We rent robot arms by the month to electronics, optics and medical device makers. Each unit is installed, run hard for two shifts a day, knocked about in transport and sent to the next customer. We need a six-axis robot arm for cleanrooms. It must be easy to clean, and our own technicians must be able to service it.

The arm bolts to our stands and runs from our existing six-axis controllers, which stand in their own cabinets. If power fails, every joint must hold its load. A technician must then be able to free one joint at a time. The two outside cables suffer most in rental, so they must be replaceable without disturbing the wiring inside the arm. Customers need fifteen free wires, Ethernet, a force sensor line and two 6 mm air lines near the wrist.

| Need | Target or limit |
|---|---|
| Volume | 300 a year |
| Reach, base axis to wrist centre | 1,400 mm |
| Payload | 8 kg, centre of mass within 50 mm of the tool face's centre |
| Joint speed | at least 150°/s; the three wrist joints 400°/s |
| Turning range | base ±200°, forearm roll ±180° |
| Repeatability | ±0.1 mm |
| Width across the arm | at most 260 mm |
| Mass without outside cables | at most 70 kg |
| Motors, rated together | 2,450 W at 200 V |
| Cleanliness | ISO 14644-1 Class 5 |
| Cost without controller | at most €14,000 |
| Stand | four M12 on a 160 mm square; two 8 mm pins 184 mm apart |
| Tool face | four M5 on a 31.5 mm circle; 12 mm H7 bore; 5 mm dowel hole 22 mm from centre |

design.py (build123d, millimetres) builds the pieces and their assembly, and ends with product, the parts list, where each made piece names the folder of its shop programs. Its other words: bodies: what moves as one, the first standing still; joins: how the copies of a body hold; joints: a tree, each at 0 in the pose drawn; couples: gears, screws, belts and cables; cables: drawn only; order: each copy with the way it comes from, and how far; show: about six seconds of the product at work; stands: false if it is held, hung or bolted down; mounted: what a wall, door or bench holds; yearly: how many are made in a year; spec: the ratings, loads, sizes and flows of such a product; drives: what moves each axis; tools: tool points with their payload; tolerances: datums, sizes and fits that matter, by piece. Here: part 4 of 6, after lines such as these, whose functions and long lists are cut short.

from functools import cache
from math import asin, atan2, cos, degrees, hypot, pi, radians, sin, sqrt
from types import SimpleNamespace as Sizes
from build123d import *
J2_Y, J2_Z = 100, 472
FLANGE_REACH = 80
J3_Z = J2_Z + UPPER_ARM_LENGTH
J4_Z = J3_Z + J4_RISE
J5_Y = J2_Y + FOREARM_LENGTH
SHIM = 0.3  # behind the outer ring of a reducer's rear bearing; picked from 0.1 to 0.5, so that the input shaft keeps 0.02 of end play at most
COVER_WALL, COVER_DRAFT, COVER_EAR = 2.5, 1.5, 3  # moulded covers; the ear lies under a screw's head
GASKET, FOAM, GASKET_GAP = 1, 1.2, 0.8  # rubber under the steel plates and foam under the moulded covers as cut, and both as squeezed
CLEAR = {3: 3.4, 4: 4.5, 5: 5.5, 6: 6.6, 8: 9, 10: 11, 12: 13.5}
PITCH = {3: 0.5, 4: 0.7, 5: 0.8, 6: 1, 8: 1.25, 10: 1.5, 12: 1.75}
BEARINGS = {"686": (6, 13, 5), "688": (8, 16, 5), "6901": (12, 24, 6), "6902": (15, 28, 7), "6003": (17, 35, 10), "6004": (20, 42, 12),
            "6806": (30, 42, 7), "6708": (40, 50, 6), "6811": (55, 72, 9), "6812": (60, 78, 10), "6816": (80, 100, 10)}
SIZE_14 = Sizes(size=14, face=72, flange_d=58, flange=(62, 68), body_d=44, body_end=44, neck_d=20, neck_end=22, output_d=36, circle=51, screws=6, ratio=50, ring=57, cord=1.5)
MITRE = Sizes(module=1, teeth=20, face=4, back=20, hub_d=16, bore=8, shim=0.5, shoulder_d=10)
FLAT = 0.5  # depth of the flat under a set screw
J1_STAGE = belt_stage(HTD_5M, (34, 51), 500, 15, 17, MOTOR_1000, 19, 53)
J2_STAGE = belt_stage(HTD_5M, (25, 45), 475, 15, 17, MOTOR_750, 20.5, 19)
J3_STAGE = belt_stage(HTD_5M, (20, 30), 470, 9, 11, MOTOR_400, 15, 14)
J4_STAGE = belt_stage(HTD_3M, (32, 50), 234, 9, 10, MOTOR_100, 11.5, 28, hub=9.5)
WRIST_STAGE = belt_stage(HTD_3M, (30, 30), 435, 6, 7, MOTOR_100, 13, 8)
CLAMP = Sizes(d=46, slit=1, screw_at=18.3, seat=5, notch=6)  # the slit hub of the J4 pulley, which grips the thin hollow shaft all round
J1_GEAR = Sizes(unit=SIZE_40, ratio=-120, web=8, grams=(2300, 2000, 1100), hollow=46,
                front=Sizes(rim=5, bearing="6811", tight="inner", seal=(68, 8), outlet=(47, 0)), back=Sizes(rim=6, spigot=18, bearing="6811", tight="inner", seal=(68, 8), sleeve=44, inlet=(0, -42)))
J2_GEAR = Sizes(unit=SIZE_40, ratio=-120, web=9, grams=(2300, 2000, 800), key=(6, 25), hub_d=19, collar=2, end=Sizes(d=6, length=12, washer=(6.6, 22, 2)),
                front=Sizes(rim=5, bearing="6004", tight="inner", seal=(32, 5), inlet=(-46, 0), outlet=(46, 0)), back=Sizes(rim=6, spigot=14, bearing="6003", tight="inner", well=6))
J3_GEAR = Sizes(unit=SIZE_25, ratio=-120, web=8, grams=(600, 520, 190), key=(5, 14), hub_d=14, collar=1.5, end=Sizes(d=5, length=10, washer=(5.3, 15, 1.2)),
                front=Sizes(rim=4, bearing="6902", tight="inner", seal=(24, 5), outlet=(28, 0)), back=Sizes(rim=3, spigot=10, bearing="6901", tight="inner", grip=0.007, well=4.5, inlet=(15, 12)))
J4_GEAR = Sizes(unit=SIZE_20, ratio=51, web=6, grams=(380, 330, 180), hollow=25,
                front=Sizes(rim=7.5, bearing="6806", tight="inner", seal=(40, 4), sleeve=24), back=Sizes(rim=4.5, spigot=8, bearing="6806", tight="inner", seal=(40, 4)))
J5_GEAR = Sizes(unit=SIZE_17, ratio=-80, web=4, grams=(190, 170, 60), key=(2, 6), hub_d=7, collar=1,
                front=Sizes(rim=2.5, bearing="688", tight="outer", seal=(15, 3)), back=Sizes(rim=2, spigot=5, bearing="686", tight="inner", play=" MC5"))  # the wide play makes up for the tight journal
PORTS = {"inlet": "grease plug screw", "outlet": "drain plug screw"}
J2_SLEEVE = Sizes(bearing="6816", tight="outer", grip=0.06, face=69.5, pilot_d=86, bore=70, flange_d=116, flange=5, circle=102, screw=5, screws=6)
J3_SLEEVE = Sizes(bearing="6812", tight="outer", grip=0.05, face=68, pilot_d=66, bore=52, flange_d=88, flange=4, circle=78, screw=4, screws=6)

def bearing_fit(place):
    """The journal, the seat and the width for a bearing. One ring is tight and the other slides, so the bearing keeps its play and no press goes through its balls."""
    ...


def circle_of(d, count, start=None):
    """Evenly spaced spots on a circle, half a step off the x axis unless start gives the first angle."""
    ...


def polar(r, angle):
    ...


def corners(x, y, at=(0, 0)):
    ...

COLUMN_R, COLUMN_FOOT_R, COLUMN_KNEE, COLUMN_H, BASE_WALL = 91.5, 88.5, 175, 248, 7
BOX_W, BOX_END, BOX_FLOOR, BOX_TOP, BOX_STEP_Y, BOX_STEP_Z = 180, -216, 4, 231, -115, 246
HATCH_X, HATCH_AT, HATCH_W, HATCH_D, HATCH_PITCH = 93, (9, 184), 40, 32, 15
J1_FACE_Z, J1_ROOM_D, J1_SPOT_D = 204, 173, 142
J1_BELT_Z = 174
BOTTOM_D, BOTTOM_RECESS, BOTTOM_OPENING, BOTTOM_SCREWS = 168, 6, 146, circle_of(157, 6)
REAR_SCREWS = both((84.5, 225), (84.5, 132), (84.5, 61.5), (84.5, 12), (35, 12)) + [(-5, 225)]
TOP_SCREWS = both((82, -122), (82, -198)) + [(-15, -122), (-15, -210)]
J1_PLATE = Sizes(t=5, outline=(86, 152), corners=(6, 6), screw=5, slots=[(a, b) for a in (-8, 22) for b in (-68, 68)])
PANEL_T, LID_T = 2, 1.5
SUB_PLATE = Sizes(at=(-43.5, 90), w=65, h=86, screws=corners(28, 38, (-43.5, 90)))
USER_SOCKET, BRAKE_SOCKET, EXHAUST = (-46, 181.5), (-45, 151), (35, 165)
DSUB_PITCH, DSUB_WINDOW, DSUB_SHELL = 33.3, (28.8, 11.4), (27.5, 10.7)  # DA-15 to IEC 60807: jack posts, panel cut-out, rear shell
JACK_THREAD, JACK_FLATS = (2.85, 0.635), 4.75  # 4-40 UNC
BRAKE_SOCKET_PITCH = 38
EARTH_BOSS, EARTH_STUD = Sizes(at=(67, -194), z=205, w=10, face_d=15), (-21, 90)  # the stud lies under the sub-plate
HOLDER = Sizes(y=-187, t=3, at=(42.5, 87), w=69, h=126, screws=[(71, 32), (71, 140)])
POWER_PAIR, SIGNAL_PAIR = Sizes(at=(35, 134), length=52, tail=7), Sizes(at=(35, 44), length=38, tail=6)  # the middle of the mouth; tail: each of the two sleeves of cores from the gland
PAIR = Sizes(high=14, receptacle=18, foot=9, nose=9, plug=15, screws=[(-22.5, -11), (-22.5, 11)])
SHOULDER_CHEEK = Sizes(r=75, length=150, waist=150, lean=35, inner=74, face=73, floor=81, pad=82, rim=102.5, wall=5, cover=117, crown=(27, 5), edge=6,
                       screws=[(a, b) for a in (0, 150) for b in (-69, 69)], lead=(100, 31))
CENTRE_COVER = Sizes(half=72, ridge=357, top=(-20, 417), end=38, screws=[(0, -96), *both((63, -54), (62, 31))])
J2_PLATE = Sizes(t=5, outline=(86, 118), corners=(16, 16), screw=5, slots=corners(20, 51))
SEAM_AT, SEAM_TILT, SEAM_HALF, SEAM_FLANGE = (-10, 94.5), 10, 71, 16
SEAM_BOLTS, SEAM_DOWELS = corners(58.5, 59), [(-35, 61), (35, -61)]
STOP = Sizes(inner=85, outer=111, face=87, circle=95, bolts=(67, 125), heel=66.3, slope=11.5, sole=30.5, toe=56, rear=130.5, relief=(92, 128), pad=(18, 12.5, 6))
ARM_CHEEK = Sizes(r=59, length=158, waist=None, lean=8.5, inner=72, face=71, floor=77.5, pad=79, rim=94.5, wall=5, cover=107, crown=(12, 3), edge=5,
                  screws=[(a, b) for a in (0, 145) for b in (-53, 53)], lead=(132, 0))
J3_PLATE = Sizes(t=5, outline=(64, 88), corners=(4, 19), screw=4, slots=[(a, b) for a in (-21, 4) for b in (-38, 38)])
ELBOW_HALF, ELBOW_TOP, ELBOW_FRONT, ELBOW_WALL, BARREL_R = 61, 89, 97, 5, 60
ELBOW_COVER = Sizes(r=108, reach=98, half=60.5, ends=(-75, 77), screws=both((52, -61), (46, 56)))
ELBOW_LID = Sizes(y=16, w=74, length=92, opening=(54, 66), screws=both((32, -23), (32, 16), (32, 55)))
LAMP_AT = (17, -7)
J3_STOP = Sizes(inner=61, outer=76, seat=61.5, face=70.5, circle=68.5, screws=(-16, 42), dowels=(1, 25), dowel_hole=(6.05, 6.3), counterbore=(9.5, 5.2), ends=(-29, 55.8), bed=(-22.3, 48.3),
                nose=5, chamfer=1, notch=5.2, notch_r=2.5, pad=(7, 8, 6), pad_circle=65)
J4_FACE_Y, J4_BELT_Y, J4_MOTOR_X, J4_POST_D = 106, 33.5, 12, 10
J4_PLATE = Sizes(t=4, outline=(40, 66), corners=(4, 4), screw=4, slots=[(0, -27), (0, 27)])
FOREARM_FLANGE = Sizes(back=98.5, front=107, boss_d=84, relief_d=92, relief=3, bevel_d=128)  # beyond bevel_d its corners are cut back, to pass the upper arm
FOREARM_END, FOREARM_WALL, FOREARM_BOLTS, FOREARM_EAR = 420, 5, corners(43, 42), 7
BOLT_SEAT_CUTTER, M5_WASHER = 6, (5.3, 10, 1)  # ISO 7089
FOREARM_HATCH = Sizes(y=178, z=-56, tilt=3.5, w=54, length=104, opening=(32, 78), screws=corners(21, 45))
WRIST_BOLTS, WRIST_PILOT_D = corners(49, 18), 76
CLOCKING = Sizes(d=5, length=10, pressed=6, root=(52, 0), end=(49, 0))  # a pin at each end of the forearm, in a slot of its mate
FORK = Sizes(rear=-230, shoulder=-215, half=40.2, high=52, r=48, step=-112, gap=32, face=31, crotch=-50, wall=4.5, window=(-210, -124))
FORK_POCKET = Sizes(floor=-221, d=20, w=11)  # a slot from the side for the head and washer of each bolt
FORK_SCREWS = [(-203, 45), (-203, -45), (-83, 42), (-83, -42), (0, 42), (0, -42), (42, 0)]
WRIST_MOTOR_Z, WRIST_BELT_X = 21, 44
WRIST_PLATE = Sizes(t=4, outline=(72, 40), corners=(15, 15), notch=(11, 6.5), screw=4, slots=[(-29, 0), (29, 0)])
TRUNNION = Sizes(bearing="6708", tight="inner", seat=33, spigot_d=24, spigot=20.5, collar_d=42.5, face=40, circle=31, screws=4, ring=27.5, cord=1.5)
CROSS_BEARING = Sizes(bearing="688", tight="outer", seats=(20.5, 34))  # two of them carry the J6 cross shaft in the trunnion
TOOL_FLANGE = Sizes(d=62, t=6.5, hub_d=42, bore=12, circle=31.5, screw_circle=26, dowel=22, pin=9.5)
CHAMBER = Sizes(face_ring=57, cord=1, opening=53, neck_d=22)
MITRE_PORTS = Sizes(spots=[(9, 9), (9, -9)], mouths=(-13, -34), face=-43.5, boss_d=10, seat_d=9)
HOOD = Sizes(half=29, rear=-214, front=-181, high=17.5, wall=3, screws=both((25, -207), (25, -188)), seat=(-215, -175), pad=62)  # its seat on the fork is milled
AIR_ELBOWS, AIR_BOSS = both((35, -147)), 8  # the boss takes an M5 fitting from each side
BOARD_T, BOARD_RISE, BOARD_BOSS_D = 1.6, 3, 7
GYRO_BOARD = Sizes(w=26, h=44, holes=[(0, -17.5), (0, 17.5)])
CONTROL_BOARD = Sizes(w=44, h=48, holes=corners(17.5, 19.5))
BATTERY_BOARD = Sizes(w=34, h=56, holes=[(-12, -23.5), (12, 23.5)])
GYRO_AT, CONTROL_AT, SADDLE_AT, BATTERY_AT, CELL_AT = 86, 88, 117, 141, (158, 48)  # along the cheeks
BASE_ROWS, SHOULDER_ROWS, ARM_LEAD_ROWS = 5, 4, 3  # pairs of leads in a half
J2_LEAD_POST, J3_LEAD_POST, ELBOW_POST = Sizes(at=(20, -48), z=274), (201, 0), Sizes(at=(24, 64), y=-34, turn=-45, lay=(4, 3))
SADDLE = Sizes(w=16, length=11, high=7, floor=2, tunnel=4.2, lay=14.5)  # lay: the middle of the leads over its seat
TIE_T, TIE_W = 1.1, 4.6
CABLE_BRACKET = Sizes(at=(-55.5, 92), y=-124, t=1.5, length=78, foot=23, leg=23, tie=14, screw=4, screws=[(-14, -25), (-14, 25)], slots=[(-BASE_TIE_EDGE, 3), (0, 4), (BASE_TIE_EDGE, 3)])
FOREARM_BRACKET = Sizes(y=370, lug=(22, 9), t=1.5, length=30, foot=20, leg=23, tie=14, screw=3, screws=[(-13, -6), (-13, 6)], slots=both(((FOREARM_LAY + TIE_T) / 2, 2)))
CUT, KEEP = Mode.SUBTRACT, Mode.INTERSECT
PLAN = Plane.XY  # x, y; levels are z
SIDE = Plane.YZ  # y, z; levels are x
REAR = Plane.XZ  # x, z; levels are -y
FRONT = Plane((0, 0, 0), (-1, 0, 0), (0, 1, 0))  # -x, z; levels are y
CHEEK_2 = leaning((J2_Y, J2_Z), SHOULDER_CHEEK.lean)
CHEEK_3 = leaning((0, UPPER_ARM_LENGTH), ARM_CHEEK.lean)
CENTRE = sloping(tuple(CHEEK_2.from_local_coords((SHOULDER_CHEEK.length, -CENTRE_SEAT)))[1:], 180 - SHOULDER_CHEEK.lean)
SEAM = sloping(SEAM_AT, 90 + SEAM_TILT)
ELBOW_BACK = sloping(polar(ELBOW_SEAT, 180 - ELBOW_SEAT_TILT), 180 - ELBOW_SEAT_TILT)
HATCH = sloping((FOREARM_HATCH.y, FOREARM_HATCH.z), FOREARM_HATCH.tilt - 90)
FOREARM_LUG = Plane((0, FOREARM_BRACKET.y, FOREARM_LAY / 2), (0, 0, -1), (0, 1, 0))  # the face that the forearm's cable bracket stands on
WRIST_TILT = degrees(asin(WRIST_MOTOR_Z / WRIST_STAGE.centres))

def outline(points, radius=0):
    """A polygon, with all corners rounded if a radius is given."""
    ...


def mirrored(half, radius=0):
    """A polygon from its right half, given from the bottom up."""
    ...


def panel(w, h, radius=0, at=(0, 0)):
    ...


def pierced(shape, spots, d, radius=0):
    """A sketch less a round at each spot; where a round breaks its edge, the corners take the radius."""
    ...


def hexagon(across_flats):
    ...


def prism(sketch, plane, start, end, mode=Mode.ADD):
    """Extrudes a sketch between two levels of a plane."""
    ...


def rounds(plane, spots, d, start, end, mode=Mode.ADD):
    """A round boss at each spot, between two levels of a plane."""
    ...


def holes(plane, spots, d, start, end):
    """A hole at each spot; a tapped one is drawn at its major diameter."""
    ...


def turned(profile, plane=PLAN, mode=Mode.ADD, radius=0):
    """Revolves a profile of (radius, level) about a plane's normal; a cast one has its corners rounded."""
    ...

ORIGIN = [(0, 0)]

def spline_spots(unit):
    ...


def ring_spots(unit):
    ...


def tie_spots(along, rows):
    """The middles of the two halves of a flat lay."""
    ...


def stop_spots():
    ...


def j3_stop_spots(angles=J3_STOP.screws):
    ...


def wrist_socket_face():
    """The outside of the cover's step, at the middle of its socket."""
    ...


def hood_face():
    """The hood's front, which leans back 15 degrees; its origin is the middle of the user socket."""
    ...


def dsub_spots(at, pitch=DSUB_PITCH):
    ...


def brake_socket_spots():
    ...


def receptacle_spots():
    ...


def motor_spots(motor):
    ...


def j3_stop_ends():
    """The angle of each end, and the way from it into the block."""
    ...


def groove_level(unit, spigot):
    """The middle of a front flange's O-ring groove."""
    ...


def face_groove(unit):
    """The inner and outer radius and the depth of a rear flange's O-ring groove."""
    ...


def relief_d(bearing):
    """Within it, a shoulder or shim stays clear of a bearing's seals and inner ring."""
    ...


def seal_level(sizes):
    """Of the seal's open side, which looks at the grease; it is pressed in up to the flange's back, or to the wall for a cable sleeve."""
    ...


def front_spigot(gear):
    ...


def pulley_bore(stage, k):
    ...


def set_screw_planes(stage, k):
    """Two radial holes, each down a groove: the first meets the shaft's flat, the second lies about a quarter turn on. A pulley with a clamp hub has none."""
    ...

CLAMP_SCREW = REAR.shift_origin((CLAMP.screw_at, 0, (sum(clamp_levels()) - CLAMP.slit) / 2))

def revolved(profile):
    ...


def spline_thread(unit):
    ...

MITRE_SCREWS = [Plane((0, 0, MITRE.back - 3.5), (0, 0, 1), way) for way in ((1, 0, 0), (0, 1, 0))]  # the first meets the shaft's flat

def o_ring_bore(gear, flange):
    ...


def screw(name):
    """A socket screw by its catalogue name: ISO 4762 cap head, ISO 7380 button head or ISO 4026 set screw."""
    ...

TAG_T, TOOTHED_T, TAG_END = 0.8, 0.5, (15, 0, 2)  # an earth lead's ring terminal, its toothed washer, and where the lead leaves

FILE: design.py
# Each fitting seats on z = 0, and its thread points down through the panel.
def make_cable_gland():
    """M25 x 1.5."""
    with BuildPart() as part:
        turned([(0, -9), (12.5, -9), (12.5, 0), (15, 0), (15, 14), (17.5, 14), (17.5, 36), (16, 39.5), (12.5, 41), (0, 41)])
        for low, high in ((0, 5), (15, 31)):
            prism(hexagon(35.5), PLAN, low, high)
        rounds(PLAN, ORIGIN, 37, -9, 41, KEEP)
        holes(PLAN, ORIGIN, 19, -9, 39.5)
        holes(PLAN, ORIGIN, 20, 39.5, 41)
    return part.part


def make_cable_end():
    """The sheath of a cable from the controller, where it lies in its gland; its cores go on to the plug."""
    return revolved([(0, -9), (9.52, -9), (9.52, 39), (9, 39.5), (0, 39.5)])


def mating_outline(pair, grown=0):
    """Of a plug's nose; one corner is cut off as a key."""
    y, z, middle = pair.length / 2 - 2 + grown, PAIR.high / 2 - 2 + grown, PAIR.high / 2
    return outline([(-y, middle - z), (y, middle - z), (y, middle + z - 3), (y - 3, middle + z), (-y, middle + z)])


def receptacle(pair):
    """It lies on z = 0 with its mouth at x = 0, looking along +x; the arm's leads leave its back, over its foot."""
    with BuildPart() as part:
        prism(panel(pair.length, PAIR.high, 1, (0, PAIR.high / 2)), SIDE, -PAIR.receptacle, 0)
        prism(panel(PAIR.foot, 30, 0, (-PAIR.receptacle - PAIR.foot / 2, 0)), PLAN, 0, 2)
        prism(mating_outline(pair), SIDE, -PAIR.nose - 0.5, 0, CUT)
        holes(PLAN, PAIR.screws, CLEAR[3], 0, 2)
    return part.part


def cable_plug(pair):
    with BuildPart() as part:
        prism(mating_outline(pair, 0.02), SIDE, -PAIR.nose, 0)
        prism(panel(pair.length, PAIR.high - 1, 1, (0, PAIR.high / 2)), SIDE, 0, PAIR.plug)
    return part.part


def make_data_socket():
    """A bulkhead socket under its dust cap."""
    with BuildPart() as part:
        prism(panel(26, 19, 5), PLAN, 0, 3)
        rounds(PLAN, ORIGIN, 14, -9, 0)
        prism(panel(17, 14, 4), PLAN, 3, 16)
        fillet(part.faces().sort_by(Axis.Z)[-1].edges(), 1.5)
    return part.part


@cache
def make_dsub_socket():
    """DA-15."""
    with BuildPart() as part:
        prism(panel(39, 12.5, 2), PLAN, 0, 1)
        prism(mirrored([(11.3, -4), (12.6, 4)], 2), PLAN, 1, 7)
        prism(panel(*DSUB_SHELL, 2), PLAN, -6, 0)
        holes(PLAN, dsub_spots((0, 0)), 3.1, 0, 1)
        holes(PLAN, [(2.74 * (k - 3.5), 1.42) for k in range(8)] + [(2.74 * (k - 3), -1.42) for k in range(7)], 1.1, 3, 7)
    return part.part


def make_brake_socket():
    with BuildPart() as part:
        prism(panel(46, 16, 1), PLAN, 0, 2)
        prism(panel(26, 11.5, 1), PLAN, -9, 0)
        prism(panel(28, 16, 1), PLAN, 2, 16)
        prism(panel(22, 12), PLAN, 4, 16, CUT)
        holes(PLAN, dsub_spots((0, 0), BRAKE_SOCKET_PITCH), CLEAR[3], 0, 2)
    return part.part


def make_shorting_plug():
    with BuildPart() as part:
        prism(panel(22.04, 12.04), PLAN, 4, 17)
        prism(panel(24, 15, 2), PLAN, 17, 38)
        rounds(PLAN, ORIGIN, 10, 38, 42)
        rounds(PLAN, ORIGIN, 5, 42, 54)
    return part.part


def push_fitting(thread, across_flats, collar_d, bore, length):
    with BuildPart() as part:
        turned([(bore / 2, -10), (thread / 2, -10), (thread / 2, 0), (collar_d / 2, 0), (collar_d / 2, length - 4), (collar_d / 2 - 2, length - 3), (collar_d / 2 - 2, length - 1),
                (collar_d / 2 - 1, length - 1), (collar_d / 2 - 1, length), (bore / 2, length), (bore / 2, 3), (bore / 3, 3), (bore / 3, 1), (bore / 2, 1)])
        prism(pierced(hexagon(across_flats), ORIGIN, bore), PLAN, 0, 6)
    return part.part


def make_air_union():
    return push_fitting(14, 17, 13, 6, 19)


def make_exhaust_port():
    return push_fitting(20, 26, 22, 12, 21)


AIR_THREAD, BARB_END = 3.5, (11, 0, 6)


def make_air_elbow():
    with BuildPart() as part:
        rounds(PLAN, ORIGIN, 5, -AIR_THREAD, 0)
        prism(hexagon(8), PLAN, 0, 4)
        rounds(PLAN, ORIGIN, 8, 4, 12)
        rounds(FRONT, [(0, 11.5)], 10.5, -5, 15)
        holes(FRONT, [(0, 11.5)], 6, -1.5, 15)
        holes(PLAN, ORIGIN, 2.5, -AIR_THREAD, 11.5)
    return part.part


def make_barbed_elbow():
    """Its barb points along +x."""
    with BuildPart() as part:
        rounds(PLAN, ORIGIN, 5, -AIR_THREAD, 0)
        prism(hexagon(7), PLAN, 0, 2.5)
        rounds(PLAN, ORIGIN, 6.8, 2.5, 9.5)
        turned([(0, 0), (2, 0), (2, 8), (2.4, 8), (1.8, BARB_END[0]), (0, BARB_END[0])], SIDE.shift_origin((0, *BARB_END[1:])))
        holes(SIDE, [BARB_END[1:]], 2.4, 0, BARB_END[0])
        holes(PLAN, ORIGIN, 2.5, -AIR_THREAD, 8)
    return part.part


def make_arm_socket():
    """M12."""
    return revolved([(0, -9), (6, -9), (6, 0), (8, 0), (8, 3), (7, 3), (7, 11), (5, 11), (5, 4), (0, 4)])


def make_lamp():
    with BuildPart() as part:
        turned([(0, -14), (6, -14), (6, 0), (8, 0), (8, 7.5), (0, 7.5)])
        fillet(part.edges().sort_by(Axis.Z)[-1], 5.5)
    return part.part


CELL_D, CELL_LENGTH, CELL_RISE = 14.5, 50.5, 12.5  # size AA


def make_cell():
    with BuildPart() as part:
        rounds(SIDE, [(0, CELL_RISE)], CELL_D, -CELL_LENGTH / 2, CELL_LENGTH / 2)
    return part.part


def make_cell_clip():
    with BuildPart() as part:
        prism(panel(CELL_D + 3, CELL_RISE + 2, 0, (0, CELL_RISE / 2 + 1)), SIDE, -6, 6)
        holes(SIDE, [(0, CELL_RISE)], CELL_D, -6, 6)
        holes(PLAN, ORIGIN, 6.5, 2, CELL_RISE)
        holes(PLAN, ORIGIN, CLEAR[3], 0, 2)
    return part.part


# ================================================================ where things sit
FLIP = Rot(180, 0, 0)
AT_J2, AT_J3, AT_J4, AT_J5 = Pos(0, J2_Y, J2_Z), Pos(0, J2_Y, J3_Z), Pos(0, J2_Y, J4_Z), Pos(0, J5_Y, J4_Z)
# The cheeks' frames: x runs down the cheek, z points out of the arm.
RIGHT_2, RIGHT_3, RIGHT_5 = CHEEK_2.location, AT_J2 * CHEEK_3.location, AT_J5 * SIDE.location
LEFT_2, LEFT_3, LEFT_5 = RIGHT_2 * FLIP, RIGHT_3 * FLIP, RIGHT_5 * FLIP
NOSE = AT_J5 * FRONT.location
FOREARM = AT_J4 * FRONT.location
SEAM_FACE = AT_J2 * SEAM.location
STOP_FACE = AT_J2 * SIDE.offset(-STOP.face).location
J3_STOP_FACE = AT_J3 * SIDE.offset(-J3_STOP.face).location
PANEL = REAR.offset(GASKET_GAP - BOX_END).location
PANEL_FACE = PANEL * Pos(0, 0, PANEL_T)
SUB_PANEL = PANEL_FACE * Pos(0, 0, GASKET_GAP)
ON_GASKET, GASKET_SINK, FOAM_SINK = Pos(0, 0, GASKET_GAP), Pos(0, 0, -(GASKET_GAP + GASKET) / 2), Pos(0, 0, (GASKET_GAP - FOAM) / 2)
BASE_LID = Pos(0, 0, BOX_TOP) * ON_GASKET
BASE_BOTTOM = Pos(0, 0, BOTTOM_RECESS) * FLIP * ON_GASKET
BASE_HATCH = SIDE.offset(HATCH_X).location * Pos(*HATCH_AT) * ON_GASKET
ELBOW_REAR = AT_J3 * ELBOW_BACK.location
ELBOW_TOP_FACE = AT_J3 * Pos(0, 0, ELBOW_TOP + 0.5) * ON_GASKET
FOREARM_BELLY = AT_J4 * HATCH.location * ON_GASKET
FORK_TOP = AT_J5 * Pos(0, 0, FORK.high)
HOOD_FACE = FORK_TOP * ON_GASKET * hood_face().location
SHOULDER_RIMS = [side * Pos(0, 0, SHOULDER_CHEEK.rim) for side in (RIGHT_2, LEFT_2)]
ARM_RIMS = [side * Pos(0, 0, ARM_CHEEK.rim) for side in (RIGHT_3, LEFT_3)]
WRIST_RIMS = [side * Pos(0, 0, FORK.half) for side in (RIGHT_5, LEFT_5)]
ARM_SOCKETS = [rim * ON_GASKET * wrist_socket_face().location for rim in WRIST_RIMS]


def spread(frame, spots, z=0):
    return [frame * Pos(*spot, z) for spot in spots]


def drive(gear, stage, face, ring, belt, turn=0, sockets=0):
    """The places of one joint's drive. face, ring: the circular spline's face, turned to its own holes and to the outer ring's; belt: the belt's middle, x toward the motor."""
    u, front, back = gear.unit, face * Pos(0, 0, gear.web), ring * Pos(0, 0, -gear.unit.length) * FLIP
    shaft = Plane(face.position, Plane(belt).x_dir, Plane(face).z_dir).location
    rear_face = back * Pos(0, 0, BEARINGS[gear.back.bearing][2] - gear.back.spigot)
    front_seal, back_seal = (place * Pos(0, 0, seal_level(sizes)) if hasattr(sizes, "seal") else None for place, sizes in ((front, gear.front), (back, gear.back)))
    return Sizes(gear=gear, face=face, ring=ring, front=front, back=back, shaft=shaft, front_seal=front_seal, back_seal=back_seal, rear_face=rear_face,
                 front_bearing=front * Pos(0, 0, -front_spigot(gear)), back_bearing=back * Pos(0, 0, -gear.back.spigot),
                 front_o_ring=front * Pos(0, 0, groove_level(u, front_spigot(gear))), back_o_ring=back * Pos(0, 0, face_groove(u)[2] / 2),
                 **vars(belt_drive(stage, belt, turn, sockets)))


def belt_drive(stage, belt, turn=0, sockets=0):
    """The places of a belt, its pulleys and its motor; turn sets the motor and its plate square to the link, and sockets turns the motor's case on the plate."""
    small = belt * Pos(stage.centres, 0, 0) * Rot(0, 0, turn)
    motor = small * Pos(0, 0, -stage.stand)
    return Sizes(stage=stage, belt=belt, large=belt * FLIP, small=small, motor=motor, case=motor * Rot(0, 0, sockets))


J1_FACE = Pos(0, 0, J1_FACE_Z) * FLIP
J2_FACE, J3_FACE, J5_FACE = LEFT_2 * Pos(0, 0, SHOULDER_CHEEK.face), LEFT_3 * Pos(0, 0, ARM_CHEEK.face), LEFT_5 * Pos(0, 0, FORK.face)
J4_FACE = FOREARM * Pos(0, 0, J4_FACE_Y)
J4_TILT = degrees(asin(J4_MOTOR_X / J4_STAGE.centres))
WRIST_BELT = Pos(0, 0, WRIST_BELT_X) * Rot(0, 0, 180 - WRIST_TILT)
J1 = drive(J1_GEAR, J1_STAGE, J1_FACE, J1_FACE, Pos(0, 0, J1_BELT_Z) * Rot(0, 0, -90))
J2 = drive(J2_GEAR, J2_STAGE, J2_FACE, AT_J2 * SIDE.offset(-SHOULDER_CHEEK.face).location * FLIP, LEFT_2 * Pos(0, 0, SHOULDER_CHEEK.pad + J2_STAGE.stand), sockets=90)
J3 = drive(J3_GEAR, J3_STAGE, J3_FACE, AT_J3 * SIDE.offset(-ARM_CHEEK.face).location * FLIP, LEFT_3 * Pos(0, 0, ARM_CHEEK.pad + J3_STAGE.stand))
J4 = drive(J4_GEAR, J4_STAGE, J4_FACE, J4_FACE, FOREARM * Pos(0, 0, J4_BELT_Y) * Rot(0, 0, -90 - J4_TILT), 180 + J4_TILT)
J5 = drive(J5_GEAR, WRIST_STAGE, J5_FACE, J5_FACE, LEFT_5 * WRIST_BELT, WRIST_TILT)
J4_PULLEY = J4.large * Rot(0, 0, -90 - J4_TILT)  # its clamp screw looks up at the maintenance opening
J6 = belt_drive(WRIST_STAGE, RIGHT_5 * WRIST_BELT, WRIST_TILT)
DRIVES = {"J1": J1, "J2": J2, "J3": J3, "J4": J4, "J5": J5, "J6": J6}
PLATES = {"J1": J1_PLATE, "J2": J2_PLATE, "J3": J3_PLATE, "J4": J4_PLATE, "J5": WRIST_PLATE, "J6": WRIST_PLATE}
CROSS_SHAFT = RIGHT_5 * Rot(0, 0, 180 - WRIST_TILT)
J6_INPUT = NOSE * Rot(0, 0, 180 / MITRE.teeth + WRIST_TILT)  # a gap meets the cross shaft's tooth
J2_SUPPORT, J3_SUPPORT = RIGHT_2 * Pos(0, 0, SHOULDER_CHEEK.pad), RIGHT_3 * Pos(0, 0, ARM_CHEEK.pad)
J2_SUPPORT_BEARING = RIGHT_2 * Pos(0, 0, J2_SLEEVE.face - BEARINGS[J2_SLEEVE.bearing][2])
J3_SUPPORT_BEARING = RIGHT_3 * Pos(0, 0, J3_SLEEVE.face - BEARINGS[J3_SLEEVE.bearing][2])
J5_SUPPORT_BEARING = RIGHT_5 * Pos(0, 0, TRUNNION.seat)
CROSS_BEARINGS = [RIGHT_5 * Pos(0, 0, z) for z in CROSS_BEARING.seats]
GYRO_BOARDS = [LEFT_2 * Pos(GYRO_AT, 0, SHOULDER_CHEEK.pad + BOARD_RISE), LEFT_3 * Pos(GYRO_AT, 0, ARM_CHEEK.pad + BOARD_RISE)]
CONTROL_BOARDS = [RIGHT_2 * Pos(CONTROL_AT, 0, SHOULDER_CHEEK.pad + BOARD_RISE), RIGHT_3 * Pos(CONTROL_AT, 0, ARM_CHEEK.pad + BOARD_RISE)]
BATTERY = RIGHT_2 * Pos(BATTERY_AT, 0, SHOULDER_CHEEK.pad + BOARD_RISE)
CELL = RIGHT_2 * Pos(*CELL_AT, SHOULDER_CHEEK.pad + BOARD_RISE)
LAMP = ELBOW_TOP_FACE * Pos(*LAMP_AT, LID_T)
STOP_PADS = [STOP_FACE * Pos(*at, STOP.pad[1] / 2 + 0.5) * Rot(0, 0, angle) * Pos(along, 0) * Rot(way * 90, 0, 0)
             for at, angle, along, way in ((polar(STOP.inner, STOP.heel), STOP.slope, STOP.sole - 10.5, 1), ((0, 0), STOP.rear, STOP.outer - 9.5, -1))]
J3_STOP_PADS = [J3_STOP_FACE * Rot(0, 0, angle) * Pos(J3_STOP.pad_circle, way * J3_STOP.notch, J3_STOP.pad[1] / 2 + 0.5) * Rot(way * 90, 0, 0) for angle, way in j3_stop_ends()]
CLOCKING_PINS = [FOREARM * Pos(*spot, face - CLOCKING.pressed) for spot, face in ((CLOCKING.root, FOREARM_FLANGE.front), (CLOCKING.end, FOREARM_END))]
LINK_WASHERS = spread(FOREARM, FOREARM_BOLTS, FOREARM_FLANGE.front + FOREARM_EAR) + spread(NOSE, WRIST_BOLTS, FORK_POCKET.floor)

JACK_POSTS = [place * Rot(0, 0, 30) for place in spread(PANEL_FACE, dsub_spots(USER_SOCKET), 1) + spread(HOOD_FACE, dsub_spots((0, 0)), 1)]
BARBED_ELBOWS = [FORK_TOP * Pos(x, y, -AIR_BOSS) * Rot(0, 0, 170 if x > 0 else 10) * FLIP for x, y in AIR_ELBOWS]
EARTH_POINTS = [Pos(*EARTH_BOSS.at, EARTH_BOSS.z) * Rot(0, 0, 180), PANEL * Pos(*EARTH_STUD) * Rot(0, 0, 90) * FLIP]
EARTH_TAGS = [place * Pos(0, 0, TOOTHED_T) for place in EARTH_POINTS]
BRACKET = REAR.offset(-CABLE_BRACKET.y).location * Pos(*CABLE_BRACKET.at)
HOLDER_SEAT = REAR.offset(-HOLDER.y).location
POWER_AT, SIGNAL_AT = spread(HOLDER_SEAT, (POWER_PAIR.at, SIGNAL_PAIR.at), HOLDER.t)
FOREARM_ANGLE = AT_J4 * FOREARM_LUG.location
FOREARM_TIE = FOREARM_ANGLE * Pos(0, 0, FOREARM_BRACKET.tie) * Rot(0, 90, 0)
BASE_TIES = [BRACKET * Pos(0, across, CABLE_BRACKET.tie) * Rot(0, 90, 0) for _, across in tie_spots(0, BASE_ROWS)]
# Each saddle of a pair is turned so that its tie's head lies outside.
SADDLES = [side * Pos(*spot, cheek.pad + BOARD_RISE) * Rot(0, 0, 0 if spot[1] > 0 else 180)
           for side, cheek, rows in ((RIGHT_2, SHOULDER_CHEEK, SHOULDER_ROWS), (RIGHT_3, ARM_CHEEK, ARM_LEAD_ROWS)) for spot in tie_spots(SADDLE_AT, rows)]
SADDLES += [AT_J3 * REAR.offset(-ELBOW_POST.y).location * Pos(*ELBOW_POST.at) * Rot(0, 0, ELBOW_POST.turn),
            Pos(*J2_LEAD_POST.at, J2_LEAD_POST.z) * Rot(0, 0, 90), RIGHT_3 * Pos(*J3_LEAD_POST, ARM_CHEEK.pad + BOARD_RISE) * Rot(0, 0, 90)]


def behind(places, thickness):
    """The places of the nuts behind a panel."""
    return [place * Pos(0, 0, -thickness) * FLIP for place in places]


def set_screws(place, stage, k):
    length, bore = stage.profile.set_screw[1], pulley_bore(stage, k) / 2
    return [place * plane.offset(bore + length - flat).location for plane, flat in zip(set_screw_planes(stage, k), (FLAT, 0))]


def cover_screws(rims, spots):
    return [place for rim in rims for place in spread(rim * ON_GASKET, spots, COVER_EAR)]


def board_screws(places, board):
    return [screw for place in places for screw in spread(place, board.holes, BOARD_T)]


# Every group of screws: its catalogue name and its places. The cap screws of reducers, motors and links are class 12.9.
# All that go into metal with no moulding under the head take medium thread lock, the set screws too; the M5 of forearm and wrist fork are drawn to 7 N m, on washers and milled seats.
# Those of the moulded covers have a locking patch and are drawn to 0.25 N m (M4) or 0.12 N m (M3) only, which puts 15 MPa on a cover's foot.
SCREWS = {
    "Connector plate screw": ("ISO7380 M4x8", spread(PANEL_FACE, REAR_SCREWS)),
    "Sub-plate screw": ("ISO7380 M4x8", spread(SUB_PANEL, SUB_PLATE.screws, PANEL_T)),
    "Brake socket screw": ("ISO7380 M3x8", spread(PANEL_FACE, brake_socket_spots(), 2)),
    "Base cover screw": ("ISO7380 M4x8", spread(BASE_LID, TOP_SCREWS, LID_T)),
    "Bottom plate screw": ("ISO7380 M4x8", spread(BASE_BOTTOM, BOTTOM_SCREWS, LID_T)),
    "Base maintenance screw": ("ISO7380 M3x6", spread(BASE_HATCH, corners(HATCH_PITCH, HATCH_PITCH), LID_T)),
    "Shoulder side cover screw": ("ISO4762 M4x10", cover_screws(SHOULDER_RIMS, SHOULDER_CHEEK.screws)),
    "Centre cover screw": ("ISO4762 M4x10", cover_screws([CENTRE.location], CENTRE_COVER.screws)),
    "Arm side cover screw": ("ISO4762 M4x10", cover_screws(ARM_RIMS, ARM_CHEEK.screws)),
    "Elbow cover screw": ("ISO4762 M4x10", cover_screws([ELBOW_REAR], ELBOW_COVER.screws)),
    "Wrist side cover screw": ("ISO4762 M3x8", cover_screws(WRIST_RIMS, FORK_SCREWS)),
    "Elbow maintenance screw": ("ISO7380 M3x6", spread(ELBOW_TOP_FACE, ELBOW_LID.screws, LID_T)),
    "Forearm maintenance screw": ("ISO7380 M3x6", spread(FOREARM_BELLY, FOREARM_HATCH.screws, LID_T)),
    "Hood screw": ("ISO4762 M3x8", cover_screws([FORK_TOP], HOOD.screws)),
    "Upper arm bolt": ("ISO4762 M8x30", spread(SEAM_FACE, SEAM_BOLTS, SEAM_FLANGE + 1.6)),
    "Stop bolt": ("ISO4762 M10x35", [place * FLIP for place in spread(STOP_FACE, stop_spots())]),
    "J3 stop bolt": ("ISO4762 M5x12", [place * FLIP for place in spread(J3_STOP_FACE, j3_stop_spots(), J3_STOP.counterbore[1])]),
    "Forearm bolt": ("ISO4762 M5x16", [place * Pos(0, 0, M5_WASHER[2]) for place in LINK_WASHERS[:4]]),
    "Wrist fork bolt": ("ISO4762 M5x20", [place * Pos(0, 0, M5_WASHER[2]) for place in LINK_WASHERS[4:]]),
    "J2 sleeve screw": ("ISO4762 M5x12", spread(J2_SUPPORT, circle_of(J2_SLEEVE.circle, J2_SLEEVE.screws), J2_SLEEVE.flange)),
    "J3 sleeve screw": ("ISO4762 M4x10", spread(J3_SUPPORT, circle_of(J3_SLEEVE.circle, J3_SLEEVE.screws), J3_SLEEVE.flange)),
    "Trunnion screw": ("ISO4762 M3x12", spread(RIGHT_5, circle_of(TRUNNION.circle, TRUNNION.screws), TRUNNION.face - 3.5)),
    "J6 ring screw": ("ISO4762 M3x12", spread(NOSE, circle_of(SIZE_14.circle, SIZE_14.screws), SIZE_14.flange[1])),
    "Tool flange screw": ("ISO4762 M4x10", spread(NOSE, circle_of(TOOL_FLANGE.screw_circle, 4), FLANGE_REACH - 4.2)),
    "Mitre gear set screw": ("ISO4026 M3x4", [place * plane.offset(MITRE.bore / 2 - flat + 4).location for place in (CROSS_SHAFT, J6_INPUT) for plane, flat in zip(MITRE_SCREWS, (FLAT, 0))]),
    "J4 pulley clamp screw": ("ISO4762 M3x16", [J4_PULLEY * CLAMP_SCREW.offset(CLAMP.seat).location]),
    "Shoulder board screw": ("ISO7380 M3x6", board_screws(GYRO_BOARDS[:1], GYRO_BOARD) + board_screws(CONTROL_BOARDS[:1], CONTROL_BOARD) + board_screws([BATTERY], BATTERY_BOARD) + spread(CELL, ORIGIN, 2)),
    "Earth screw": ("ISO4762 M4x10", spread(EARTH_TAGS[0], ORIGIN, TAG_T)),
    "Bracket screw": ("ISO7380 M4x8", spread(BRACKET, CABLE_BRACKET.screws, CABLE_BRACKET.t)),
    "Forearm bracket screw": ("ISO7380 M3x8", spread(FOREARM_ANGLE, FOREARM_BRACKET.screws, FOREARM_BRACKET.t)),
    "Holder screw": ("ISO7380 M4x10", spread(HOLDER_SEAT, HOLDER.screws, HOLDER.t)),
    "Receptacle screw": ("ISO7380 M3x6", spread(HOLDER_SEAT, receptacle_spots(), HOLDER.t + 2)),
    "Saddle screw": ("ISO7380 M3x6", [place * Pos(0, 0, SADDLE.floor) for place in SADDLES]),
    "Grease plug screw": ("ISO7380 M4x6", [place * FLIP for place in spread(AT_J5, MITRE_PORTS.spots, MITRE_PORTS.face)]),
    "Arm board screw": ("ISO7380 M3x6", board_screws(GYRO_BOARDS[1:], GYRO_BOARD) + board_screws(CONTROL_BOARDS[1:], CONTROL_BOARD)),
}
for name, ring_screw, spline_screw in (("J1", "M6x55", "M6x25"), ("J2", "M6x55", "M6x25"), ("J3", "M4x30", "M4x20"), ("J4", "M3x35", "M3x20"), ("J5", "M3x20", "M3x12")):
    joint = DRIVES[name]
    SCREWS[f"{name} ring screw"] = (f"ISO4762 {ring_screw}", spread(joint.ring, ring_spots(joint.gear.unit), -joint.gear.unit.step))
    head = "ISO7380" if name == "J5" else "ISO4762"  # the J5 belt runs close over them
    SCREWS[f"{name} spline screw"] = (f"{head} {spline_screw}", spread(joint.front, spline_spots(joint.gear.unit), joint.gear.front.rim))
    for place, flange in ((joint.front, joint.gear.front), (joint.back, joint.gear.back)):
        SCREWS |= {f"{name} {plug}": ("ISO7380 M4x6", spread(place, [getattr(flange, port)], flange.rim)) for port, plug in PORTS.items() if hasattr(flange, port)}
    if hasattr(joint.gear, "end"):
        end = joint.gear.end
        SCREWS[f"{name} shaft end screw"] = (f"ISO7380 M{end.d}x{end.length}", spread(joint.rear_face, ORIGIN, end.washer[2]))
for name, joint in DRIVES.items():
    motor, plate = joint.stage.motor, PLATES[name]
    grub = "ISO4026 M{}x{}".format(*joint.stage.profile.set_screw)
    seats = spread(joint.motor, plate.slots, plate.t) if name != "J4" else [place * FLIP for place in spread(joint.motor, plate.slots)]
    SCREWS[f"{name} motor screw"] = (f"ISO4762 M{motor.screw}x{10 if plate.t < 5 else 12}", [place * FLIP for place in spread(joint.motor, motor_spots(motor), -motor.flange)])
    SCREWS[f"{name} plate screw"] = (f"ISO4762 M{plate.screw}x{10 if plate.t < 5 else 12}", seats)
    SCREWS[f"{name} motor pulley set screw"] = (grub, set_screws(joint.small, joint.stage, 0))
    if not joint.stage.hub:
        SCREWS[f"{name} driven pulley set screw"] = (grub, set_screws(joint.large, joint.stage, 1))


def screws(group):
    name, places = SCREWS[group]
    return [place * screw(name) for place in places]


def copies_at(places, piece):
    return [place * piece for place in places]


# ================================================================ parts list
CAST, MOULDED, SHEET, BAR, SHAFT, PLAIN = "aluminium A356", "PC-ABS", "steel DC01", "aluminium 6061-T6", "alloy steel 42CrMo4", "steel C45"
REDUCERS = ("J1", "J2", "J3", "J4", "J5")
MADE = [
    (CAST, "white paint", "Base", "Shoulder", "Upper arm root", "Upper arm", "Elbow", "Forearm", "Wrist fork", "Wrist housing"),
    (BAR, "white paint", "Forearm flange", "J2 stop block", "J3 stop block"),
    (MOULDED, "white plastic", "Shoulder side cover", "Shoulder centre cover", "Arm side cover", "Elbow cover", "Wrist side cover"),
    ("PA12", "white paint", "Connector hood"),
    (SHEET, "white paint", "Connector plate", "Cable sub-plate", "Base cover", "Base bottom plate", "Base maintenance cover", "Elbow maintenance cover", "Forearm maintenance cover"),
    (SHEET, "zinc steel", "Cable bracket", "Forearm cable bracket"),
    ("rubber EPDM", "black rubber", "Connector plate gasket", "Cable sub-plate gasket", "Base cover gasket", "Base bottom gasket", "Base maintenance gasket", "Elbow maintenance gasket", "Forearm maintenance gasket"),
    ("foam", "black rubber", "Shoulder side gasket", "Shoulder centre gasket", "Arm side gasket", "Elbow gasket", "Wrist side gasket", "Hood gasket"),
    ("rubber", "orange rubber", "J2 stop pad", "J3 stop pad"),  # cast polyurethane rubber, 95 Shore A
    ("mild steel S235", "zinc steel", "J1 motor plate", "J2 motor plate", "J3 motor plate", "J4 motor plate", "Wrist motor plate", "Connector holder"),
    (PLAIN, "blackened steel", *[f"{j} {side} flange" for j in REDUCERS for side in ("input", "output")]),
    (BAR, "aluminium", *[f"{j} {end} pulley" for j in REDUCERS[:4] for end in ("motor", "reducer")], "Wrist pulley"),
    (SHAFT, "steel", "J2 input shaft", "J3 input shaft", "J5 input shaft", "J6 cross shaft"),
    (PLAIN, "blackened steel", "J2 support sleeve", "J3 support sleeve", "Wrist trunnion"),
    ("stainless steel 303", "stainless steel", "Tool flange"),
    ("acetal (POM)", "white plastic", "J1 cable sleeve", "J4 cable sleeve"),
    ("FR4", "green plastic", "Gyro board", "Control board", "Battery board"),
]
pieces = {name: {"folder": name.lower().replace(" ", "_").replace("-", "_"), "material": material, "finish": finish} for material, finish, *names in MADE for name in names}


OUTSIDE_SCREWS = ("cover", "maintenance", "socket", "bolt", "Connector", "Sub-plate", "Bottom", "Hood", "Tool", "J2 ring", "Grease")  # plated for the cleanroom


def buy(name, what, material=None, finish=None, grams=None, threads=None):
    fields = {"bought": what, "material": material, "finish": finish, "grams": grams, "threads": threads}
    pieces[name] = {key: value for key, value in fields.items() if value}


def tapped(spots, d, start, end, pitch=None, male=False):
    return [{"male": male, "d": d, "pitch": pitch or PITCH[d], "from": [*spot, start], "to": [*spot, end]} for spot in spots]


SEALS = {"input": "shaft seal", "output": "output seal"}


def flanges(joint):
    """The sizes of a reducer's input and output flange."""
    gear = DRIVES[joint].gear
    return (gear.back, gear.front) if joint == "J4" else (gear.front, gear.back)


def buy_bearing(name, number, sealed=False, play=""):
    """An open one runs in its reducer's grease, behind a lip seal."""
    in_catalogue = BEARINGS[number][0] <= 25 and not (sealed or play)
    what = f"BEARING {number}" if in_catalogue else "deep groove ball bearing {}, {} x {} x {}".format(number + "-2RS" * sealed + play, *BEARINGS[number])
    for half in ("outer", "inner"):
        buy(f"{name} bearing {half} ring", what, *(() if in_catalogue else ("bearing steel 100Cr6", "steel")))


for group, (name, _) in SCREWS.items():
    buy(group, name, finish="nickel" if any(word in group for word in OUTSIDE_SCREWS) else None)
for name, joint in DRIVES.items():
    stage, motor = joint.stage, joint.stage.motor
    servo = f"AC servo motor 200 V {motor.watts} W, {motor.torque} N m at 3000 rpm, 6000 rpm top, with 24 V spring-applied brake of {motor.torque} N m and 17-bit multi-turn absolute encoder"
    for part, material, finish, grams in zip(("motor stator", "motor rotor", "brake", "encoder"), ("steel", "steel", "steel", "PBT-GF30"), ("black paint", "steel", "dark grey paint", "red plastic"), motor.grams):
        buy(f"{name} {part}", servo, material, finish, grams)
    buy(f"{name} timing belt", f"timing belt HTD {stage.profile.name}, {stage.profile.pitch} mm pitch, {stage.length} long, {stage.belt} wide", "rubber CR", "black rubber")
for name in REDUCERS:
    gear = DRIVES[name].gear
    unit = gear.unit
    reducer = f"strain wave reducer size {unit.size}, ratio {abs(gear.ratio) - (gear.ratio > 0)}, with crossed roller output bearing" + (" and hollow shaft" if hasattr(gear, "hollow") else "")
    buy(f"{name} circular spline", reducer, SHAFT, "steel", gear.grams[0], tapped(spline_spots(unit), unit.screw, 0, -spline_thread(unit)))
    buy(f"{name} flexspline", reducer, SHAFT, "steel", gear.grams[1])
    buy(f"{name} wave generator", reducer, SHAFT, "steel", gear.grams[2])
    for side, flange in zip(("input", "output"), flanges(name)):
        buy_bearing(f"{name} {side} side", flange.bearing, play=getattr(flange, "play", ""))
        buy(f"{name} {side} O-ring", f"ORING {o_ring_bore(gear, flange):g}x{unit.cord:g}")
        if hasattr(flange, "seal"):
            kind = ", springless low-friction lip" * (gear is J4_GEAR)
            buy(f"{name} {SEALS[side]}", "radial shaft seal {} x {} x {}".format(BEARINGS[flange.bearing][0], *flange.seal) + kind, "rubber FKM", "brown rubber")
        if flange is gear.back:
            buy(f"{name} {side} side shim", f"shim ring {relief_d(flange.bearing)} x {BEARINGS[flange.bearing][1]} x {SHIM}", "spring steel", "steel")
    if hasattr(gear, "end"):
        buy(f"{name} shaft end washer", "large washer {} x {} x {}".format(*gear.end.washer), PLAIN, "steel")
    if hasattr(gear, "key"):
        buy(f"{name} key", "parallel key DIN 6885 A {0} x {0} x {1}".format(*gear.key), PLAIN, "steel")
J6_REDUCER = f"strain wave reducer size {SIZE_14.size}, ratio {SIZE_14.ratio}, with input shaft and crossed roller output bearing"
buy("J6 circular spline", J6_REDUCER, SHAFT, "steel", 200)
buy("J6 flexspline", J6_REDUCER, SHAFT, "steel", 90, tapped(circle_of(TOOL_FLANGE.screw_circle, 4), 4, SIZE_14.face, SIZE_14.face - 8))
buy("J6 wave generator", J6_REDUCER, SHAFT, "steel", 55)
for name, number in (("J2 support", J2_SLEEVE.bearing), ("J3 support", J3_SLEEVE.bearing), ("J5 support", TRUNNION.bearing), ("Cross shaft", CROSS_BEARING.bearing)):
    buy_bearing(name, number, True, " C3" * (number in (J2_SLEEVE.bearing, J3_SLEEVE.bearing)))
buy("Mitre gear", f"bevel gear, mitre, module {MITRE.module}, {MITRE.teeth} teeth, hardened and lapped", "case-hardening steel 16MnCr5", "steel", 16,
    [{"male": False, "d": 3, "pitch": PITCH[3], "from": list(plane.offset(MITRE.hub_d / 2).origin), "to": list(plane.offset(MITRE.bore / 2).origin)} for plane in MITRE_SCREWS])
buy("Mitre gear shim", f"shim ring {MITRE.bore} x {MITRE.shoulder_d} x {MITRE.shim}", "spring steel", "steel")
buy("Chamber O-ring", f"ORING {CHAMBER.face_ring}x{CHAMBER.cord}")
buy("Trunnion O-ring", f"ORING {TRUNNION.spigot_d - 2 * TRUNNION.cord:g}x{TRUNNION.cord}")
buy("J6 reducer O-ring", f"ORING {SIZE_14.body_d - 2 * SIZE_14.cord:g}x{SIZE_14.cord}")
buy("Dowel", "ISO2338 6x16")
buy("J3 stop dowel", "ISO2338 6x14")
buy("Flange pin", "ISO2338 3x8")
buy("Clocking pin", f"ISO2338 {CLOCKING.d}x{CLOCKING.length}")
buy("Clinch nut", "CLINCH M4")
buy("Socket nut", "ISO4032 M3")
buy("Earth stud", "STUD M4x10")
buy("Earth nut", "ISO4032 M4")
buy("Earth washer", "toothed lock washer DIN 6798 A 4.3", "spring steel", "zinc steel")
buy("Earth terminal", "crimp ring terminal M4 for 1.5 mm2", "copper", "nickel")
buy("Cable saddle", "screw-down cable tie mount for M3", "PA6", "white plastic")
for link in ("Base", "Shoulder", "Arm", "Forearm", "Elbow", "Motor"):
    buy(f"{link} cable tie", f"cable tie {TIE_W} wide", "PA6", "white plastic")
buy("Upper arm washer", "ISO7089 M8")
buy("Link washer", "ISO7089 M5", finish="nickel")
buy("Jack post", "D-sub female screw lock, 4-40 UNC", "brass C360", "nickel", None, tapped(ORIGIN, JACK_THREAD[0], 0, -7, JACK_THREAD[1], True))
buy("Jack post nut", "small pattern hexagon nut, 4-40 UNC", "brass C360", "nickel", None, tapped(ORIGIN, JACK_THREAD[0], 0, 1.6, JACK_THREAD[1]))
buy("Cable gland", "cable gland M25 x 1.5", "PA6", "light grey plastic", 30, tapped(ORIGIN, 25, 0, -9, 1.5, True))
for name, poles, rating, grams in (("Power", 36, "250 V 20 A", 22), ("Signal", 68, "50 V 1 A", 14)):
    buy(f"{name} cable end", f"{name.lower()} cable 19 mm from the controller, {poles} cores", "PVC", "grey plastic", 25)
    buy(f"{name} plug", f"{poles}-pole crimp plug with latch, {rating}", "PBT-GF30", "black plastic", grams)
    buy(f"{name} receptacle", f"{poles}-pole crimp receptacle with mounting foot, {rating}", "PBT-GF30", "black plastic", grams)
buy("Data socket", "8-pin bulkhead socket M14 x 1 with dust cap", "PA6", "light grey plastic", 12, tapped(ORIGIN, 14, 0, -9, 1, True))
buy("Air union", "push-in bulkhead union for 6 mm air tube, M14 x 1", "brass C360", "nickel", 22, tapped(ORIGIN, 14, 0, -10, 1, True))
buy("Exhaust port", "push-in bulkhead fitting for 12 mm air tube, M20 x 1.5", "brass C360", "nickel", 55, tapped(ORIGIN, 20, 0, -10, 1.5, True))
buy("Air elbow", "push-in elbow for 6 mm air tube, M5", "PBT-GF30", "white plastic", 5, tapped(ORIGIN, 5, 0, -AIR_THREAD, male=True))  # both elbows go in with thread sealant
buy("Barbed elbow", "barbed swivel elbow for 6 mm air tube, M5", "brass C360", "nickel", 4, tapped(ORIGIN, 5, 0, -AIR_THREAD, male=True))
buy("Forearm socket", "8-pin panel socket M12 x 1", "brass C360", "nickel", 14, tapped(ORIGIN, 12, 0, -9, 1, True))
buy("Lamp", "LED indicator lamp 24 V 0.4 W, amber, M12 x 1", "PC", "orange plastic", 6, tapped(ORIGIN, 12, 0, -14, 1, True))
for name, d, pitch, height in (("Gland nut", 25, 1.5, 5), ("Exhaust nut", 20, 1.5, 5), ("Bulkhead nut", 14, 1, 4), ("Panel nut", 12, 1, 3)):
    buy(name, f"lock nut M{d} x {pitch}", "brass C360", "nickel", None, tapped(ORIGIN, d, 0, height, pitch))
buy("User socket", "D-sub socket DA-15", "steel", "nickel", 9)
buy("Release socket", "14-pin panel socket for the release unit", "PA6", "light grey plastic", 10)
buy("Shorting plug", "14-pin shorting plug", "PA6", "light grey plastic", 12)
buy("Encoder backup cell", "lithium cell AA, 3.6 V 2.6 Ah, not rechargeable, with leads", "steel", "purple plastic", 18)
buy("Cell clip", "screw-down clip for a 14.5 mm cell", "PA6", "white plastic", 2)

# ================================================================ what moves as one
COUNTS = {group: len(places) for group, (_, places) in SCREWS.items()} | dict.fromkeys(("Bulkhead nut", "Upper arm washer", "Clinch nut", "Jack post", "Jack post nut"), 4) | dict.fromkeys((
    "Cable gland", "Gland nut", "Data socket", "Air union", "Shoulder side cover", "Shoulder side gasket", "Dowel", "J2 stop pad", "Arm side cover", "Arm side gasket", "Wrist side cover",
    "Wrist side gasket", "Forearm socket", "Socket nut", "Air elbow", "Barbed elbow", "Cross shaft bearing outer ring", "Cross shaft bearing inner ring",
    "Base cable tie", "Shoulder cable tie", "Arm cable tie", "Motor cable tie", "J3 stop pad", "J3 stop dowel", "Clocking pin", "Mitre gear shim"), 2) | {"Link washer": len(LINK_WASHERS)}
# Each joint's motor plate, motor pulley and driven pulley
BELT_PARTS = {j: (f"{j} motor plate", f"{j} motor pulley", f"{j} reducer pulley") for j in REDUCERS[:4]} | {
    "J5": ("Wrist motor plate-1", "Wrist pulley-1", "Wrist pulley-2"), "J6": ("Wrist motor plate-2", "Wrist pulley-3", "Wrist pulley-4")}


def each(*names):
    """All copies of the pieces named; a name that ends in a number is one copy."""
    return [copy for name in names for copy in ([name] if name.rpartition("-")[2].isdigit() else [f"{name}-{k + 1}" for k in range(COUNTS.get(name, 1))])]


def of(joint, *names):
    """The copies of those among a joint's pieces that it has."""
    return each(*[f"{joint} {name}" for name in names if f"{joint} {name}" in pieces])


def flange_of(j, side):
    return flanges(j)[side == "output"]


def plugs(j, side):
    """The groups of the grease plugs in a flange."""
    return [f"{j} {plug}" for port, plug in PORTS.items() if j in REDUCERS and hasattr(flange_of(j, side), port)]


def driving_side(j):
    """What a joint adds to the link that carries its motor."""
    held = of(j, "flexspline", "ring screw") if j == "J4" else of(j, "circular spline", "spline screw")
    fixed = of(j, "input flange", "input side bearing outer ring", "input side shim", "input O-ring", "shaft seal", "support sleeve", "sleeve screw") + each(*plugs(j, "input"))
    return of(j, "motor stator", "brake", "encoder", "motor screw", "plate screw", "timing belt") + each(BELT_PARTS[j][0]) + (held + fixed if j != "J6" else [])


def driven_side(j):
    """What a joint adds to the link that it turns."""
    held = of(j, "circular spline", "spline screw") if j == "J4" else of(j, "flexspline", "ring screw")
    return held + of(j, "output flange", "output side bearing outer ring", "output side shim", "output O-ring", "output seal", "cable sleeve") + each(*plugs(j, "output"))


def saddles(*numbers):
    return [f"{name}-{k}" for k in numbers for name in ("Cable saddle", "Saddle screw")]


bodies = {
    "base": each("Base") + driving_side("J1"),
    "shoulder": driven_side("J1") + driving_side("J2") + each(
        "Shoulder", "Shoulder side cover", "Shoulder side gasket", "Shoulder centre cover", "Shoulder centre gasket", "Gyro board-1", "Control board-1", "Battery board", "Cell clip",
        "Encoder backup cell", "Shoulder side cover screw", "Centre cover screw", "Shoulder board screw", "J2 support bearing inner ring", "Shoulder cable tie", "Motor cable tie-1", *saddles(1, 2, 6)),
    "upper arm": driven_side("J2") + driving_side("J3") + each(
        "Upper arm root", "Upper arm", "Dowel", "Upper arm washer", "Upper arm bolt", "J2 stop block", "J2 stop pad", "Stop bolt", "Arm side cover", "Arm side gasket",
        "Arm side cover screw", "Gyro board-2", "Control board-2", "Arm board screw", "J2 support bearing outer ring", "J3 support bearing inner ring", "Arm cable tie", "Motor cable tie-2", *saddles(3, 4, 7)),
    "elbow": driven_side("J3") + driving_side("J4") + each(
        "Elbow", "Elbow cover", "Elbow gasket", "Elbow cover screw", "Elbow maintenance cover", "Elbow maintenance gasket", "Elbow maintenance screw", "Lamp", "Panel nut-3", "J3 support bearing outer ring",
        "J3 stop block", "J3 stop pad", "J3 stop dowel", "J3 stop bolt", "Elbow cable tie", *saddles(5)),
    "forearm": driven_side("J4") + driving_side("J5") + driving_side("J6") + each(
        "Forearm flange", "Forearm", "Forearm bolt", "Forearm maintenance cover", "Forearm maintenance screw", "Wrist fork", "Wrist fork bolt", "Wrist side cover", "Wrist side gasket",
        "Wrist side cover screw", "Forearm socket", "Panel nut-1", "Panel nut-2", "Connector hood", "Hood gasket", "Hood screw", "User socket-2", "Air elbow", "J5 support bearing outer ring",
        "Barbed elbow", "Forearm maintenance gasket", "Forearm cable tie", "Clocking pin", "Link washer", "Jack post-3", "Jack post-4", "Jack post nut-3", "Jack post nut-4",
        "Forearm cable bracket", "Forearm bracket screw"),
    "wrist": driven_side("J5") + each(
        "Wrist housing", "Grease plug screw", "Wrist trunnion", "Trunnion screw", "J5 support bearing inner ring", "Cross shaft bearing outer ring", "J6 circular spline", "J6 ring screw",
        "Chamber O-ring", "Trunnion O-ring", "J6 reducer O-ring"),
    "flange": each("Tool flange", "Tool flange screw", "Flange pin", "J6 flexspline"),
    **{f"{j} input": of(j, "wave generator", "input shaft", "key", "input side bearing inner ring", "output side bearing inner ring", "shaft end washer", "shaft end screw",
                        "driven pulley set screw", "pulley clamp screw") + each(BELT_PARTS[j][2]) for j in REDUCERS},
    "J6 input": each("J6 wave generator", "Mitre gear-2", "Mitre gear shim-2", "Mitre gear set screw-3", "Mitre gear set screw-4"),
    "J6 cross shaft": each("J6 cross shaft", "Mitre gear-1", "Mitre gear shim-1", "Mitre gear set screw-1", "Mitre gear set screw-2", "Cross shaft bearing inner ring", "J6 driven pulley set screw", BELT_PARTS["J6"][2]),
    **{f"{j} rotor": of(j, "motor rotor", "motor pulley set screw") + each(BELT_PARTS[j][1]) for j in DRIVES},
}

TIES = each("Base cable tie", "Forearm cable tie", "Shoulder cable tie", "Arm cable tie", "Elbow cable tie", "Motor cable tie")
joins = [["Shorting plug-1", "Release socket-1", "press"], ["Power plug-1", "Power receptacle-1", "press"], ["Signal plug-1", "Signal receptacle-1", "press"],  # each is held by its contacts and a latch
         ["Power cable end-1", "Cable gland-1", "press"], ["Signal cable end-1", "Cable gland-2", "press"],  # a gland's cap nut squeezes its rubber ring on the cable
         ["Encoder backup cell-1", "Cell clip-1", "clamp"], ["Flange pin-1", "Tool flange-1", "press"],
         *[[pin, "Upper arm root-1", "press"] for pin in each("Dowel")], *[[pad, f"{j} stop block-1", "glue"] for j in ("J2", "J3") for pad in each(f"{j} stop pad")],
         ["Clocking pin-1", "Forearm flange-1", "press"], ["Clocking pin-2", "Forearm-1", "press"], *[[pin, "Elbow-1", "press"] for pin in each("J3 stop dowel")],
         ["J4 reducer pulley-1", "J4 wave generator-1", "clamp"],
         *[[fastener, "Connector plate-1", "press"] for fastener in each("Clinch nut", "Earth stud")],
         *[[tie, anchor, "tie"] for tie, anchor in zip(TIES, ["Cable bracket-1"] * 2 + ["Forearm cable bracket-1"] + [f"Cable saddle-{k + 1}" for k in range(len(SADDLES))])],
         ["J1 cable sleeve-1", "J1 output flange-1", "snap"], ["J4 cable sleeve-1", "J4 output flange-1", "snap"]]
for j in REDUCERS:
    shaft = (of(j, "input shaft") or of(j, "wave generator"))[0]
    for side, flange in zip(("input", "output"), flanges(j)):
        joins += [[seal, f"{j} {side} flange-1", "press"] for seal in of(j, SEALS[side])]
        joins.append([f"{j} {side} side bearing {flange.tight} ring-1", shaft if flange.tight == "inner" else f"{j} {side} flange-1", "press"])
joins += [["J2 support bearing outer ring-1", "Upper arm root-1", "press"], ["J3 support bearing outer ring-1", "Elbow-1", "press"], ["J5 support bearing inner ring-1", "Wrist trunnion-1", "press"],
          ["J5 input side bearing inner ring-1", "J5 input shaft-1", "glue"]]  # retaining compound, here and on the cross shaft
for k in (1, 2):
    joins += [[f"Cross shaft bearing outer ring-{k}", "Wrist trunnion-1", "press"], [f"Cross shaft bearing inner ring-{k}", "J6 cross shaft-1", "glue"]]


# ================================================================ joints and drives
def xyz(vector):
    return [round(value, 4) for value in vector]


def normal(place):
    return Plane(place).z_dir


X, Y, Z = Vector(1, 0, 0), Vector(0, 1, 0), Vector(0, 0, 1)
# name: the link it sits on, the link it turns, a point, its axis, range, speed, rated and peak torque; the controller holds the peak to what the reducer bears
AXES = {
    "J1": ("base", "shoulder", Vector(0, 0, COLUMN_H), Z, (-240, 240), 200, 380, 800),
    "J2": ("shoulder", "upper arm", AT_J2.position, X, (-135, 55), 167, 360, 800),
    "J3": ("upper arm", "elbow", AT_J3.position, X, (-61, 202), 200, 135, 215),
    "J4": ("elbow", "forearm", J4_FACE.position, Y, (-200, 200), 450, 16.6, 50),
    "J5": ("forearm", "wrist", AT_J5.position, X, (-135, 135), 450, 16.6, 29),
    "J6": ("wrist", "flange", AT_J5.position + Y * FLANGE_REACH, Y, (-360, 360), 720, 9.4, 23),
}


def hinge(name, on, moves, at, axis, **more):
    return {"name": name, "type": "hinge", "on": on, "moves": moves, "at": xyz(at), "axis": xyz(axis), **more}


joints, couples, drives = [], [], []
for j, (on, moves, at, axis, limits, speed, rated, peak) in AXES.items():
    joint, (_, small, large) = DRIVES[j], BELT_PARTS[j]
    joints += [hinge(j, on, moves, at, axis, range=list(limits)), hinge(f"{j} input", on, f"{j} input", at, axis)]
    ratio, output = (-SIZE_14.ratio, "flexspline") if j == "J6" else (joint.gear.ratio, "circular spline" if j == "J4" else "flexspline")
    couples.append({"follows": f"{j} input", "drive": j, "ratio": ratio, "between": of(j, "wave generator", output), "unit": True})
    driven = f"{j} input"
    if j == "J6":
        # The J6 belt and rotor also turn with J5, one to one, and the controller adds that to its J6 command
        on, axis, driven = "forearm", X, "J6 cross shaft"
        joints.append(hinge(driven, "wrist", driven, AT_J5.position, X))
        couples.append({"follows": driven, "drive": "J6 input", "ratio": -1, "between": ["Mitre gear-1", "Mitre gear-2"]})
    joints.append(hinge(f"{j} rotor", on, f"{j} rotor", joint.motor.position, axis))
    couples.append({"follows": f"{j} rotor", "drive": driven, "between": each(small, large), "belt": f"{j} timing belt-1"})
    drives.append({"joint": j, "by": of(j, "motor stator", "motor rotor"), "rated": rated, "peak": peak, "speed": speed, "brake": True, **({"with": "J5"} if j == "J6" else {})})


# ================================================================ sizes that are held closer than the processes do by themselves
def close_fit(d, size, x=0, y=0, z=0, position=None):
    """A bore or a spigot, by a point on its axis."""
    return {"at": [x, y, z], "d": round(d, 3), "size": size, **({"position": position} if position else {})}


def seat_fit(place, x=0, y=0, z=0, position=None):
    """A bearing's seat: it grips a tight outer ring, and lets a loose one slide."""
    return close_fit(bearing_fit(place)[1], "JS7" if place.tight == "outer" else "H7", x, y, z, position)


IN_LINE = 0.03  # the two sides of J5, and the rounds of a flange or trunnion; each pair is finished in one set-up
MILLED_IN_LINE = 0.04  # the two sides of J2 and J3, likewise; their bores are too large for the boring head
STOP_PLACE = 0.1  # the lug's rear face and the nose that meets it, which end J3's travel backward
